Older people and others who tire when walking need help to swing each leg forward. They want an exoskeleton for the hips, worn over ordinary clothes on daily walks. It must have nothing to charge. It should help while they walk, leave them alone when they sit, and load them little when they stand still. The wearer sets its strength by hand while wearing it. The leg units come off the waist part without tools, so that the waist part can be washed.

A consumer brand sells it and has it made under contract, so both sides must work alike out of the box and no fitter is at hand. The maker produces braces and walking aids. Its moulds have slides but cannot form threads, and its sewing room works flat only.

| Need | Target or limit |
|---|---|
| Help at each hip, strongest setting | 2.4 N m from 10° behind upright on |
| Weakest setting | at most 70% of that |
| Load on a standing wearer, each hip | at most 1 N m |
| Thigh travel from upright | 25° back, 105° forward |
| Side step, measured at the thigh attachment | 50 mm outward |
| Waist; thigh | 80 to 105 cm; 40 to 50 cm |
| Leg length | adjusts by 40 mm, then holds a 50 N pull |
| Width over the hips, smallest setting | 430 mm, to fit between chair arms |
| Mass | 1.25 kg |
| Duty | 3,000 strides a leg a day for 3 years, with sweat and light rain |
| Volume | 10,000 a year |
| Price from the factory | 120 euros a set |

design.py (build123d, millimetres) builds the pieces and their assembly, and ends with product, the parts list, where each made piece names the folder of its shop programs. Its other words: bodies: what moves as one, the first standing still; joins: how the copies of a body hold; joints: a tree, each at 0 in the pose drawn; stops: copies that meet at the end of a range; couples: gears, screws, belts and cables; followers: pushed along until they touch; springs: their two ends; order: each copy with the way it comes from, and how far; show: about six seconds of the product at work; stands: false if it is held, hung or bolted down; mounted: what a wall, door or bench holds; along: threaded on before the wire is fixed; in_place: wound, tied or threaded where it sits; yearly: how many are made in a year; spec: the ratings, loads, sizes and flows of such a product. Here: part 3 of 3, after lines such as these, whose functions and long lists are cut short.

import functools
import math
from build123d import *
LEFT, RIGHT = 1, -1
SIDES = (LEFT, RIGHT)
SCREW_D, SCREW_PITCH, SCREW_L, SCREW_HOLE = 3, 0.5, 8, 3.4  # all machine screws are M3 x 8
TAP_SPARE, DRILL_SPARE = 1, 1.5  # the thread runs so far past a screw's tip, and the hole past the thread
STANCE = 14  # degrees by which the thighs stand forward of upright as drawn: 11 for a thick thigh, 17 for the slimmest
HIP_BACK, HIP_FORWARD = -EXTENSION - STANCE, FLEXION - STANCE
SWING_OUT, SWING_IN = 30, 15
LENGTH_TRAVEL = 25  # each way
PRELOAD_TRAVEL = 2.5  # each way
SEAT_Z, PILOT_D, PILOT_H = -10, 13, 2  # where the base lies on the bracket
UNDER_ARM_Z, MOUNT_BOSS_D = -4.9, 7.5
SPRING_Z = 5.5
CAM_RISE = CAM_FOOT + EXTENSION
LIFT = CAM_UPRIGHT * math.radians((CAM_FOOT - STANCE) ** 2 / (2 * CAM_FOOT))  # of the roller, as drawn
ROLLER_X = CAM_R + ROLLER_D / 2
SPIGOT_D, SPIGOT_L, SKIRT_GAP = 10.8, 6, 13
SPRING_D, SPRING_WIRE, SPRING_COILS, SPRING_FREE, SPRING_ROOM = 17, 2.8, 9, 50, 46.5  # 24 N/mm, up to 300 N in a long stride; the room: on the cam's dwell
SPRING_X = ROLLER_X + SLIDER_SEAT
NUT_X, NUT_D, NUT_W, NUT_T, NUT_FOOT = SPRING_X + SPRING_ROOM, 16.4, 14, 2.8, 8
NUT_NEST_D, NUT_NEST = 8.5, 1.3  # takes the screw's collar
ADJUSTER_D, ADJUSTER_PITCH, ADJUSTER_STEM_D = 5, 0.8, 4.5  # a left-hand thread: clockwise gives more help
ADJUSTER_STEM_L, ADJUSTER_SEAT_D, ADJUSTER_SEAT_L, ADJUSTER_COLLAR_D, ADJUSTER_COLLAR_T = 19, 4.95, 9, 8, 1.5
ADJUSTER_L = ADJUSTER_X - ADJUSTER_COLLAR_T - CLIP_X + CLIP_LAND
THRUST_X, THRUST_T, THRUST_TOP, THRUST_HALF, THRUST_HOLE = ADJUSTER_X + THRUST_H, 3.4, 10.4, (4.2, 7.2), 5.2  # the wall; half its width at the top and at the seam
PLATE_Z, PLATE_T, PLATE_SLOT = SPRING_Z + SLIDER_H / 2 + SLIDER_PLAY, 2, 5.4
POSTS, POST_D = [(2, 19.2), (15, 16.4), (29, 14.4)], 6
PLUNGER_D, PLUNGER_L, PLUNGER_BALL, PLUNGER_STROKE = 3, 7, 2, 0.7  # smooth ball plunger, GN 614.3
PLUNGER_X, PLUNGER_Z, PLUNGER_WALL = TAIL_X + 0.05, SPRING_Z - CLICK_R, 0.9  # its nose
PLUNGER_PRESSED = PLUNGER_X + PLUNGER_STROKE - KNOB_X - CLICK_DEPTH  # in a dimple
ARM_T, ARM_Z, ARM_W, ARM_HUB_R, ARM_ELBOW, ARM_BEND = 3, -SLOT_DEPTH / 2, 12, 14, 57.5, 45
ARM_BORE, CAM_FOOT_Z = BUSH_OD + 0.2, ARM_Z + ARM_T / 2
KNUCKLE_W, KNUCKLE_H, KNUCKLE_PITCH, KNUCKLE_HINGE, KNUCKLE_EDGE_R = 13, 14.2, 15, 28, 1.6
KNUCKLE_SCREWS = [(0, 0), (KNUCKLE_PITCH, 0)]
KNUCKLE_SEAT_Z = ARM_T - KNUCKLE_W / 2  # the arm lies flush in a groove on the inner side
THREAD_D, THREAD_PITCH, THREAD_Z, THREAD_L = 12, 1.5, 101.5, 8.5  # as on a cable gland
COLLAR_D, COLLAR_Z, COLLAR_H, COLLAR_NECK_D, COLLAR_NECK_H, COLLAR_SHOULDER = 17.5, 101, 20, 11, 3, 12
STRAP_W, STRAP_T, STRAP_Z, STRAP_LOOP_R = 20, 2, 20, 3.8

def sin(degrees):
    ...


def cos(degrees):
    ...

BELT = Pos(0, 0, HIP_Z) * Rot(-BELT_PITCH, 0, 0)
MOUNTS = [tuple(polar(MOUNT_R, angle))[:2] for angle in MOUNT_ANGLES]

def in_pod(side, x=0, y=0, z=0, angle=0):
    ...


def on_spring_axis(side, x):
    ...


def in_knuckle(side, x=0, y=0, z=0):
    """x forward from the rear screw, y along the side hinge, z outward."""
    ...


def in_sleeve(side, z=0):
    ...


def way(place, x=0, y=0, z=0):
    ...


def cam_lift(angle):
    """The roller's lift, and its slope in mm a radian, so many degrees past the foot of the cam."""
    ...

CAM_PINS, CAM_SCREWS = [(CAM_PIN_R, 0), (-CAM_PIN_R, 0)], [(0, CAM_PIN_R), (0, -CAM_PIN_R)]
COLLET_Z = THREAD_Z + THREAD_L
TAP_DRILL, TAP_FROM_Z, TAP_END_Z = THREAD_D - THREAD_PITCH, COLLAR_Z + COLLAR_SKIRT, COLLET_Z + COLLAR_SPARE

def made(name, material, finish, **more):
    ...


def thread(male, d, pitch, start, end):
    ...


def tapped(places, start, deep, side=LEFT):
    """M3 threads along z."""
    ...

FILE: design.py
def base_threads(side):
    return tapped(MOUNTS, SEAT_Z, UNDER_ARM_Z - SEAT_Z, side) + tapped(POSTS, PLATE_Z, PLATE_T - SCREW_L - TAP_SPARE, side)


ROSE_GOLD, BLACK, CLOTH = "#d8b2a8 paint", "#262626 plastic", "black fabric"
BUCKLE = {"bought": "side-release buckle 38 mm, adjustable both sides, acetal, black", "material": "pom", "finish": BLACK}
GROUND_PIN = {"bought": "needle roller 4 x 13.8, hardened and ground, DIN 5402", "material": "bearing steel 100Cr6, 60 HRC", "finish": "ground steel", "grams": 1.4}
NEEDLE_BEARING = {"bought": "drawn cup needle bearing HK0408, 4 x 8 x 8", "finish": "bright steel"}
THRUST_BEARING = {"bought": "miniature thrust ball bearing F5-10M, 5 x 10 x 4", "material": "bearing steel 100Cr6", "finish": "ground steel"}
PLUNGER = {"bought": "smooth ball plunger 3 x 7, GN 614.3, stainless, 4.5 to 7.5 N", "finish": "stainless steel"}
COMPOSITE = {"material": "mild steel strip with sintered bronze and PTFE lining", "finish": "tin-plated steel"}
ROLLED = {"material": "spring steel", "finish": "blackened steel", "flexible": True}

pieces = {
    **made("Belt face", "fabric", CLOTH),
    **made("Belt stiffener", "PP", "black plastic", flexible=True),
    **made("Belt foam", "foam", "black foam"),
    **made("Belt lining", "fabric", CLOTH),
    **made("Waist webbing", "fabric", "#2c2c2c fabric"),
    **made("Thigh band", "fabric", CLOTH),  # loop cloth, to which the straps cling
    **made("Thigh foam", "foam", "black foam"),
    **made("Thigh lining", "fabric", CLOTH),  # knit cloth
    **made("Thigh strap", "fabric", "#77787a fabric"),  # hook-and-loop tape
    **made("Left bracket", "PA6-GF30", BLACK),
    **made("Right bracket", "PA6-GF30", BLACK),
    **made("Left base", "aluminium A380", ROSE_GOLD, threads=base_threads(LEFT)),
    **made("Right base", "aluminium A380", ROSE_GOLD, threads=base_threads(RIGHT)),
    **made("Left cover", "PC-ABS", ROSE_GOLD),
    **made("Right cover", "PC-ABS", ROSE_GOLD),
    **made("Knob", "PC-ABS", ROSE_GOLD),
    **made("Stop pad", "rubber NBR", "black rubber"),
    **made("Retaining plate", "aluminium 5052-H32", "aluminium"),
    **made("Shaft", "case-hardening steel 16MnCr5", "ground steel"),
    **made("Cam", "sintered steel", "blackened steel", threads=tapped(CAM_SCREWS, CAM_FOOT_Z, SCREW_L - ARM_T + TAP_SPARE)),
    **made("Left arm", "alloy steel 42CrMo4", "black paint"),
    **made("Right arm", "alloy steel 42CrMo4", "black paint"),
    **made("Slider", "acetal (POM)", "white plastic"),
    **made("Roller", "bearing steel 100Cr6", "ground steel"),
    **made("Spring", "spring steel", "blackened steel"),
    # The adjuster's two threads are left-handed, which only their couple says
    **made("Adjuster nut", "sintered bronze", "bronze", threads=thread(False, ADJUSTER_D, ADJUSTER_PITCH, -SPIGOT_L, NUT_T - NUT_NEST)),
    **made("Adjuster screw", "cold-heading steel C10C", "zinc steel", threads=thread(True, ADJUSTER_D, ADJUSTER_PITCH, -ADJUSTER_COLLAR_T - ADJUSTER_L, -ADJUSTER_COLLAR_T - ADJUSTER_PITCH)),
    **made("Knuckle", "alloy steel 42CrMo4", "black paint", threads=tapped(KNUCKLE_SCREWS, KNUCKLE_SEAT_Z, SCREW_L - ARM_T + TAP_SPARE)),
    **made("Left rod", "alloy steel 42CrMo4", "black paint"),
    **made("Right rod", "alloy steel 42CrMo4", "black paint"),
    **made("Sleeve", "PA6-GF30", BLACK, threads=thread(True, THREAD_D, THREAD_PITCH, THREAD_Z, COLLET_Z)),
    **made("Collar", "acetal (POM)", BLACK, threads=thread(False, THREAD_D, THREAD_PITCH, TAP_FROM_Z, TAP_END_Z)),
    "Edge binding": {"bought": "woven polyester binding tape 22 mm, by the metre", "material": "fabric", "finish": "#202020 fabric", "grams": 14},
    "Keeper": {"bought": "webbing keeper loop 38 mm, acetal, black", "material": "pom", "finish": BLACK, "grams": 2},
    "Buckle socket": {**BUCKLE, "grams": 9},
    "Buckle plug": {**BUCKLE, "grams": 9},
    "Cover screw": {"bought": "TAPPING 2.2x8"},
    # The M3 screws are bought with a locking patch on their threads
    "Mount screw": {"bought": "ISO7380 M3x8"},
    "Plate screw": {"bought": "ISO7380 M3x8"},
    "Arm screw": {"bought": "ISO10642 M3x8"},
    "Roller pin": GROUND_PIN,
    "Hinge pin": GROUND_PIN,
    "Cam pin": {"bought": "slotted spring pin ISO 8752 3 x 12, heavy duty, 6.32 kN", **ROLLED, "grams": 0.4},
    "Bush": {"bought": "flanged composite bush 8 x 10 x 7.5, flange 15", **COMPOSITE, "grams": 2.33},
    "Hinge bush": {"bought": "wrapped composite bush 4 x 5.5 x 3", **COMPOSITE, "grams": 0.25},
    "Needle cup": {**NEEDLE_BEARING, "material": "case-hardened sheet steel", "grams": 0.88},
    "Needles": {**NEEDLE_BEARING, "material": "bearing steel 100Cr6 needles in a steel cage", "grams": 0.72},
    "Thrust race": {**THRUST_BEARING, "grams": 0.5},
    "Thrust balls": {**THRUST_BEARING, "grams": 0.8},
    "Plunger body": {**PLUNGER, "material": "stainless steel 303", "grams": 0.27},
    "Plunger ball": {**PLUNGER, "material": "hardened stainless steel 420", "grams": 0.03},
    "Adjuster clip": {"bought": "DIN6799 3.2"},
}


NAME = {LEFT: "left", RIGHT: "right"}
TORQUE = 2.4  # N m that each hip gives back from 10 degrees of extension on, after friction, with the knob turned fully clockwise; 1.1 to 1.5 fully back
LOCK_PULL = 50  # N that the length lock holds
TURNS = 360 * PRELOAD_TRAVEL / ADJUSTER_PITCH
SPRING_TILT = 2


def one(side, piece):
    """That side's copy of a piece that each side has once."""
    handed = f"{NAME[side].title()} {piece.lower()}"
    return f"{handed}-1" if handed in pieces else f"{piece}-{SIDES.index(side) + 1}"


def each(side, piece, count):
    return [f"{piece}-{SIDES.index(side) * count + k + 1}" for k in range(count)]


def bodies(s):
    n = NAME[s]
    return {
        f"{n} arm": [one(s, p) for p in ("Arm", "Cam", "Knuckle")] + each(s, "Arm screw", 4) + [c for p in ("Cam pin", "Bush", "Hinge bush") for c in each(s, p, 2)],
        f"{n} slider": [one(s, p) for p in ("Slider", "Roller pin", "Needles")],
        f"{n} roller": [one(s, "Roller"), one(s, "Needle cup")],
        f"{n} knob": [one(s, p) for p in ("Adjuster screw", "Knob", "Adjuster clip", "Thrust race")],
        f"{n} nut": [one(s, "Adjuster nut")],
        f"{n} click": [one(s, "Plunger ball")],
        f"{n} rod": [one(s, "Rod"), one(s, "Hinge pin")],
        f"{n} cuff": [one(s, p) for p in ("Sleeve", "Thigh band", "Thigh foam", "Thigh lining")] + each(s, "Thigh strap", 2),
        f"{n} collar": [one(s, "Collar")]}


def joins(s):
    base, web = one(s, "Base"), one(s, "Waist webbing")
    return [
        # Keepers and buckle are threaded on the webbing and stay by its friction, which no join names
        [web, "Belt face-1", "sew"],  # at the back and by a bar tack behind the front clip, through the stiffener
        [one(s, "Bracket"), web, "clamp"],  # pushed along the webbing until the pod lies on the hip joint
        [one(s, "Shaft"), base, "press"],
        *[[c, base, "glue"] for c in [*each(s, "Stop pad", 2), one(s, "Plunger body")]],
        *[[c, one(s, "Cam"), "press"] for c in each(s, "Bush", 2) + each(s, "Cam pin", 2)],
        *[[c, one(s, "Arm"), "press"] for c in each(s, "Cam pin", 2)],
        *[[c, one(s, "Knuckle"), "press"] for c in each(s, "Hinge bush", 2)],
        *[[one(s, a), one(s, b), "press"] for a, b in (("Hinge pin", "Rod"), ("Roller pin", "Slider"), ("Needle cup", "Roller"), ("Adjuster screw", "Knob"))],
        [one(s, "Adjuster clip"), one(s, "Adjuster screw"), "snap"],
        # Each strap is sewn on at one end; it goes round a hook of the sleeve and clings to the band with the other
        *[[c, one(s, layer), "sew"] for c in [one(s, "Thigh foam"), *each(s, "Thigh strap", 2)] for layer in ("Thigh band", "Thigh lining")]]


def joints(s):
    n, pod, hinge = NAME[s], in_pod(s), in_knuckle(s, KNUCKLE_HINGE)
    tail, roller, foot = way(pod, x=1), on_spring_axis(s, ROLLER_X + LIFT).position, in_sleeve(s, COLLAR_Z).position
    return [
        {"name": f"{n} hip", "type": "hinge", "on": "belt", "moves": f"{n} arm", "at": pod.position, "axis": way(pod, z=-s), "range": [HIP_BACK, HIP_FORWARD], "holds_by": "hand"},
        {"name": f"{n} slider", "type": "slide", "on": "belt", "moves": f"{n} slider", "at": roller, "axis": tail, "range": [-LIFT, cam_lift(CAM_RISE)[0] - LIFT]},
        {"name": f"{n} roller", "type": "hinge", "on": f"{n} slider", "moves": f"{n} roller", "at": roller, "axis": way(pod, z=1)},
        {"name": f"{n} knob", "type": "hinge", "on": "belt", "moves": f"{n} knob", "at": on_spring_axis(s, THRUST_X).position, "axis": -tail, "range": [-TURNS, TURNS],
         "holds_by": [one(s, "Plunger ball"), one(s, "Knob")]},
        {"name": f"{n} click", "type": "slide", "on": "belt", "moves": f"{n} click", "at": in_pod(s, PLUNGER_X, 0, PLUNGER_Z).position, "axis": -tail,
         "range": [-PLUNGER_PRESSED, PLUNGER_STROKE - PLUNGER_PRESSED]},
        {"name": f"{n} preload", "type": "slide", "on": "belt", "moves": f"{n} nut", "at": on_spring_axis(s, NUT_X).position, "axis": -tail, "range": [-PRELOAD_TRAVEL, PRELOAD_TRAVEL]},
        {"name": f"{n} side hinge", "type": "hinge", "on": f"{n} arm", "moves": f"{n} rod", "at": hinge.position, "axis": way(hinge, y=-1), "range": [-SWING_IN, SWING_OUT], "holds_by": "hand"},
        # The collar is drawn tight: its cone holds the sleeve's jaws closed on the rod
        {"name": f"{n} length", "type": "slide", "on": f"{n} rod", "moves": f"{n} cuff", "at": foot, "axis": [0, 0, -1], "range": [-LENGTH_TRAVEL, LENGTH_TRAVEL],
         "comes_out": True, "after": {f"{n} lock": 360}, "holds_by": [one(s, "Sleeve"), one(s, "Rod")]},
        {"name": f"{n} lock", "type": "screw", "on": f"{n} cuff", "moves": f"{n} collar", "at": foot, "axis": [0, 0, 1], "pitch": THREAD_PITCH, "range": [0, 2160], "comes_out": True}]


def stops(s):
    n, (flexion_pad, extension_pad) = NAME[s], each(s, "Stop pad", 2)
    return [
        {"joint": f"{n} hip", "at": HIP_FORWARD, "between": [one(s, "Arm"), flexion_pad]},
        {"joint": f"{n} hip", "at": HIP_BACK, "between": [one(s, "Arm"), extension_pad]},
        {"joint": f"{n} preload", "at": PRELOAD_TRAVEL, "between": [one(s, "Adjuster nut"), one(s, "Adjuster clip")]},
        {"joint": f"{n} preload", "at": -PRELOAD_TRAVEL, "between": [one(s, "Adjuster nut"), one(s, "Adjuster screw")]},
        *[{"joint": f"{n} side hinge", "at": at, "between": [one(s, "Rod"), one(s, "Knuckle")]} for at in (-SWING_IN, SWING_OUT)],
        {"joint": f"{n} length", "at": -LENGTH_TRAVEL, "between": [one(s, "Rod"), one(s, "Sleeve")]}]


def put(copies, come, travel):
    return {"put": [copies] if isinstance(copies, str) else copies, "from": come, "travel": travel}


def slid(copies, *moves):
    """These moves lead from its place outward."""
    return {"put": [copies], "path": moves}


def leg_steps(s):
    """One side, from the pod's base to the cuff."""
    n, out, tail, knuckle = NAME[s], way(in_pod(s), z=1), way(in_pod(s), x=1), in_knuckle(s)
    (lower_bush, upper_bush), (upper_hinge_bush, lower_hinge_bush), arm_screws = each(s, "Bush", 2), each(s, "Hinge bush", 2), each(s, "Arm screw", 4)
    return [
        {"group": f"{n} cam", "steps": [
            {"put": [one(s, "Cam")]}, put(one(s, "Arm"), -out, 15), put(each(s, "Cam pin", 2), -out, 20), put(arm_screws[:2], -out, 20),
            put(lower_bush, -out, 15), put(upper_bush, out, 15)]},
        {"group": f"{n} roller", "steps": [{"put": [one(s, "Roller")]}, put([one(s, "Needle cup"), one(s, "Needles")], out, 15)]},
        {"group": f"{n} slider", "steps": [{"put": [one(s, "Slider")]}, put(f"@{n} roller", -tail, 20), put(one(s, "Roller pin"), out, 20)]},
        {"group": f"{n} adjuster", "steps": [
            {"put": [one(s, "Adjuster screw")]}, put(one(s, "Adjuster nut"), -tail, 25), put(one(s, "Adjuster clip"), out, 10),
            put([one(s, "Thrust race"), one(s, "Thrust balls")], tail, 25)]},
        {"group": f"{n} rod", "steps": [
            {"put": [one(s, "Knuckle")]}, put(upper_hinge_bush, way(knuckle, y=1), 10), put(lower_hinge_bush, way(knuckle, y=-1), 10),
            put(one(s, "Rod"), way(knuckle, x=1), 20), put(one(s, "Hinge pin"), way(knuckle, y=1), 20)]},
        {"group": f"{n} leg", "steps": [
            {"put": [one(s, "Base")]}, put(each(s, "Stop pad", 2), out, 25), put([one(s, "Plunger body"), one(s, "Plunger ball")], tail, 12),
            # Adjuster, spring and slider are laid into the channel one by one and slid back, with the spring slack
            slid(f"@{n} adjuster", -tail * 16, out * 30), put(one(s, "Knob"), tail, 15),
            # The spring goes over the screw's tip aslant, clear of the rail
            {**slid(one(s, "Spring"), (out * sin(SPRING_TILT) - tail * cos(SPRING_TILT)) * 12, out * 30),
             "turn": {"at": in_pod(s, NUT_X, 0, SPRING_Z + SPRING_D / 2).position, "axis": way(in_pod(s), y=1), "angle": SPRING_TILT}},
            slid(f"@{n} slider", -tail * 15, out * 30),
            slid(f"@{n} cam", -tail * 3, out * 30), put(one(s, "Shaft"), -out, 30), put(one(s, "Retaining plate"), out, 15), put(each(s, "Plate screw", 3), out, 20),
            put(one(s, "Cover"), out, 30), put(each(s, "Cover screw", 4), -out, 20),
            put(one(s, "Bracket"), -out, 20), put(each(s, "Mount screw", 3), -out, 20),
            put(f"@{n} rod", out, 20), put(arm_screws[2:], -out, 20),
            put(one(s, "Collar"), [0, 0, -1], 65), put(one(s, "Sleeve"), [0, 0, -1], 65)]}]


def cuff_steps(s):
    return [*(put(one(s, layer), [0, 0, -1], 50) for layer in ("Thigh band", "Thigh foam", "Thigh lining")), {"put": each(s, "Thigh strap", 2), "in_place": "threaded"}]


def pose(left, right, seconds, **more):
    """Each thigh so many degrees forward of upright."""
    return {"move": {"left hip": left - STANCE, "right hip": right - STANCE, **{name.replace("_", " "): value for name, value in more.items()}}, "seconds": seconds}


PAD = ["Belt lining-1", "Belt foam-1", "Belt stiffener-1", "Belt face-1"]

# No supply, motor, board or cable: the wearer's legs load the springs.
product = {
    "name": "Unpowered hip walking aid",
    "yearly": 10000,
    "pieces": pieces,
    "bodies": {"belt": PAD, **bodies(LEFT), **bodies(RIGHT)},
    "joins": [*([a, b, "sew"] for a, b in zip(PAD, PAD[1:])), *(["Edge binding-1", c, "sew"] for c in (PAD[0], PAD[-1])), *joins(LEFT), *joins(RIGHT)],
    "joints": joints(LEFT) + joints(RIGHT),
    "stops": stops(LEFT) + stops(RIGHT),
    "couples": [{"follows": f"{NAME[s]} preload", "drive": f"{NAME[s]} knob", "ratio": ADJUSTER_PITCH / 360, "left": True,
                 "between": [one(s, "Adjuster nut"), one(s, "Adjuster screw")]} for s in SIDES],
    "followers": [{"joint": f"{NAME[s]} {joint}", "between": [one(s, a), one(s, b)], "toward": -1}
                  for s in SIDES for joint, a, b in (("slider", "Roller", "Cam"), ("click", "Plunger ball", "Knob"))],
    "springs": [{"copy": one(s, "Spring"), "from": [f"{NAME[s]} slider", on_spring_axis(s, SPRING_X + LIFT).position], "to": [f"{NAME[s]} nut", on_spring_axis(s, NUT_X).position]} for s in SIDES],
    "order": [
        {"put": PAD[:1]}, *(put(layer, way(BELT, z=1), 100) for layer in PAD[1:]), {"put": ["Edge binding-1"], "in_place": "wound"},
        {"put": ["Waist webbing-1", "Waist webbing-2"], "in_place": "threaded"},
        *({"put": [one(s, "Keeper")], "along": one(s, "Waist webbing")} for s in SIDES),
        # The plug goes on the left webbing and the socket on the right; as one bought unit they share a step
        {"put": ["Buckle socket-1", "Buckle plug-1"], "along": "Waist webbing-1"},
        # Each leg clips on to the finished belt from above, its jaws between the two plies
        *(step for s in SIDES for step in (*leg_steps(s), put(f"@{NAME[s]} leg", way(BELT, z=1), 70))),
        *cuff_steps(LEFT), *cuff_steps(RIGHT)],
    "show": [
        pose(0, 0, 0.5, left_knob=TURNS, right_knob=TURNS),
        pose(-30, 30, 0.6), pose(30, -30, 0.7), pose(-30, 30, 0.7), pose(30, -30, 0.7),
        pose(90, 90, 1.0, left_side_hinge=15, right_side_hinge=15),
        pose(0, 0, 0.9, left_side_hinge=0, right_side_hinge=0, left_lock=360, right_lock=360),
        pose(0, 0, 0.5, left_length=-20, right_length=-20),
        pose(0, 0, 0.5, left_length=0, right_length=0),
        pose(STANCE, STANCE, 0.4, left_lock=0, right_lock=0, left_knob=0, right_knob=0)],
    "stands": False,
    "mounted": PAD[:1],  # the wearer's waist carries it
    "spec": {"grams": 1000,
             "loads": [load for s in SIDES for load in (
                 {"joint": f"{NAME[s]} hip", "newton_metres": TORQUE},
                 {"on": one(s, "Sleeve"), "newtons": LOCK_PULL, "way": [0, 0, -1], "at": in_sleeve(s, STRAP_Z).position})]},
}
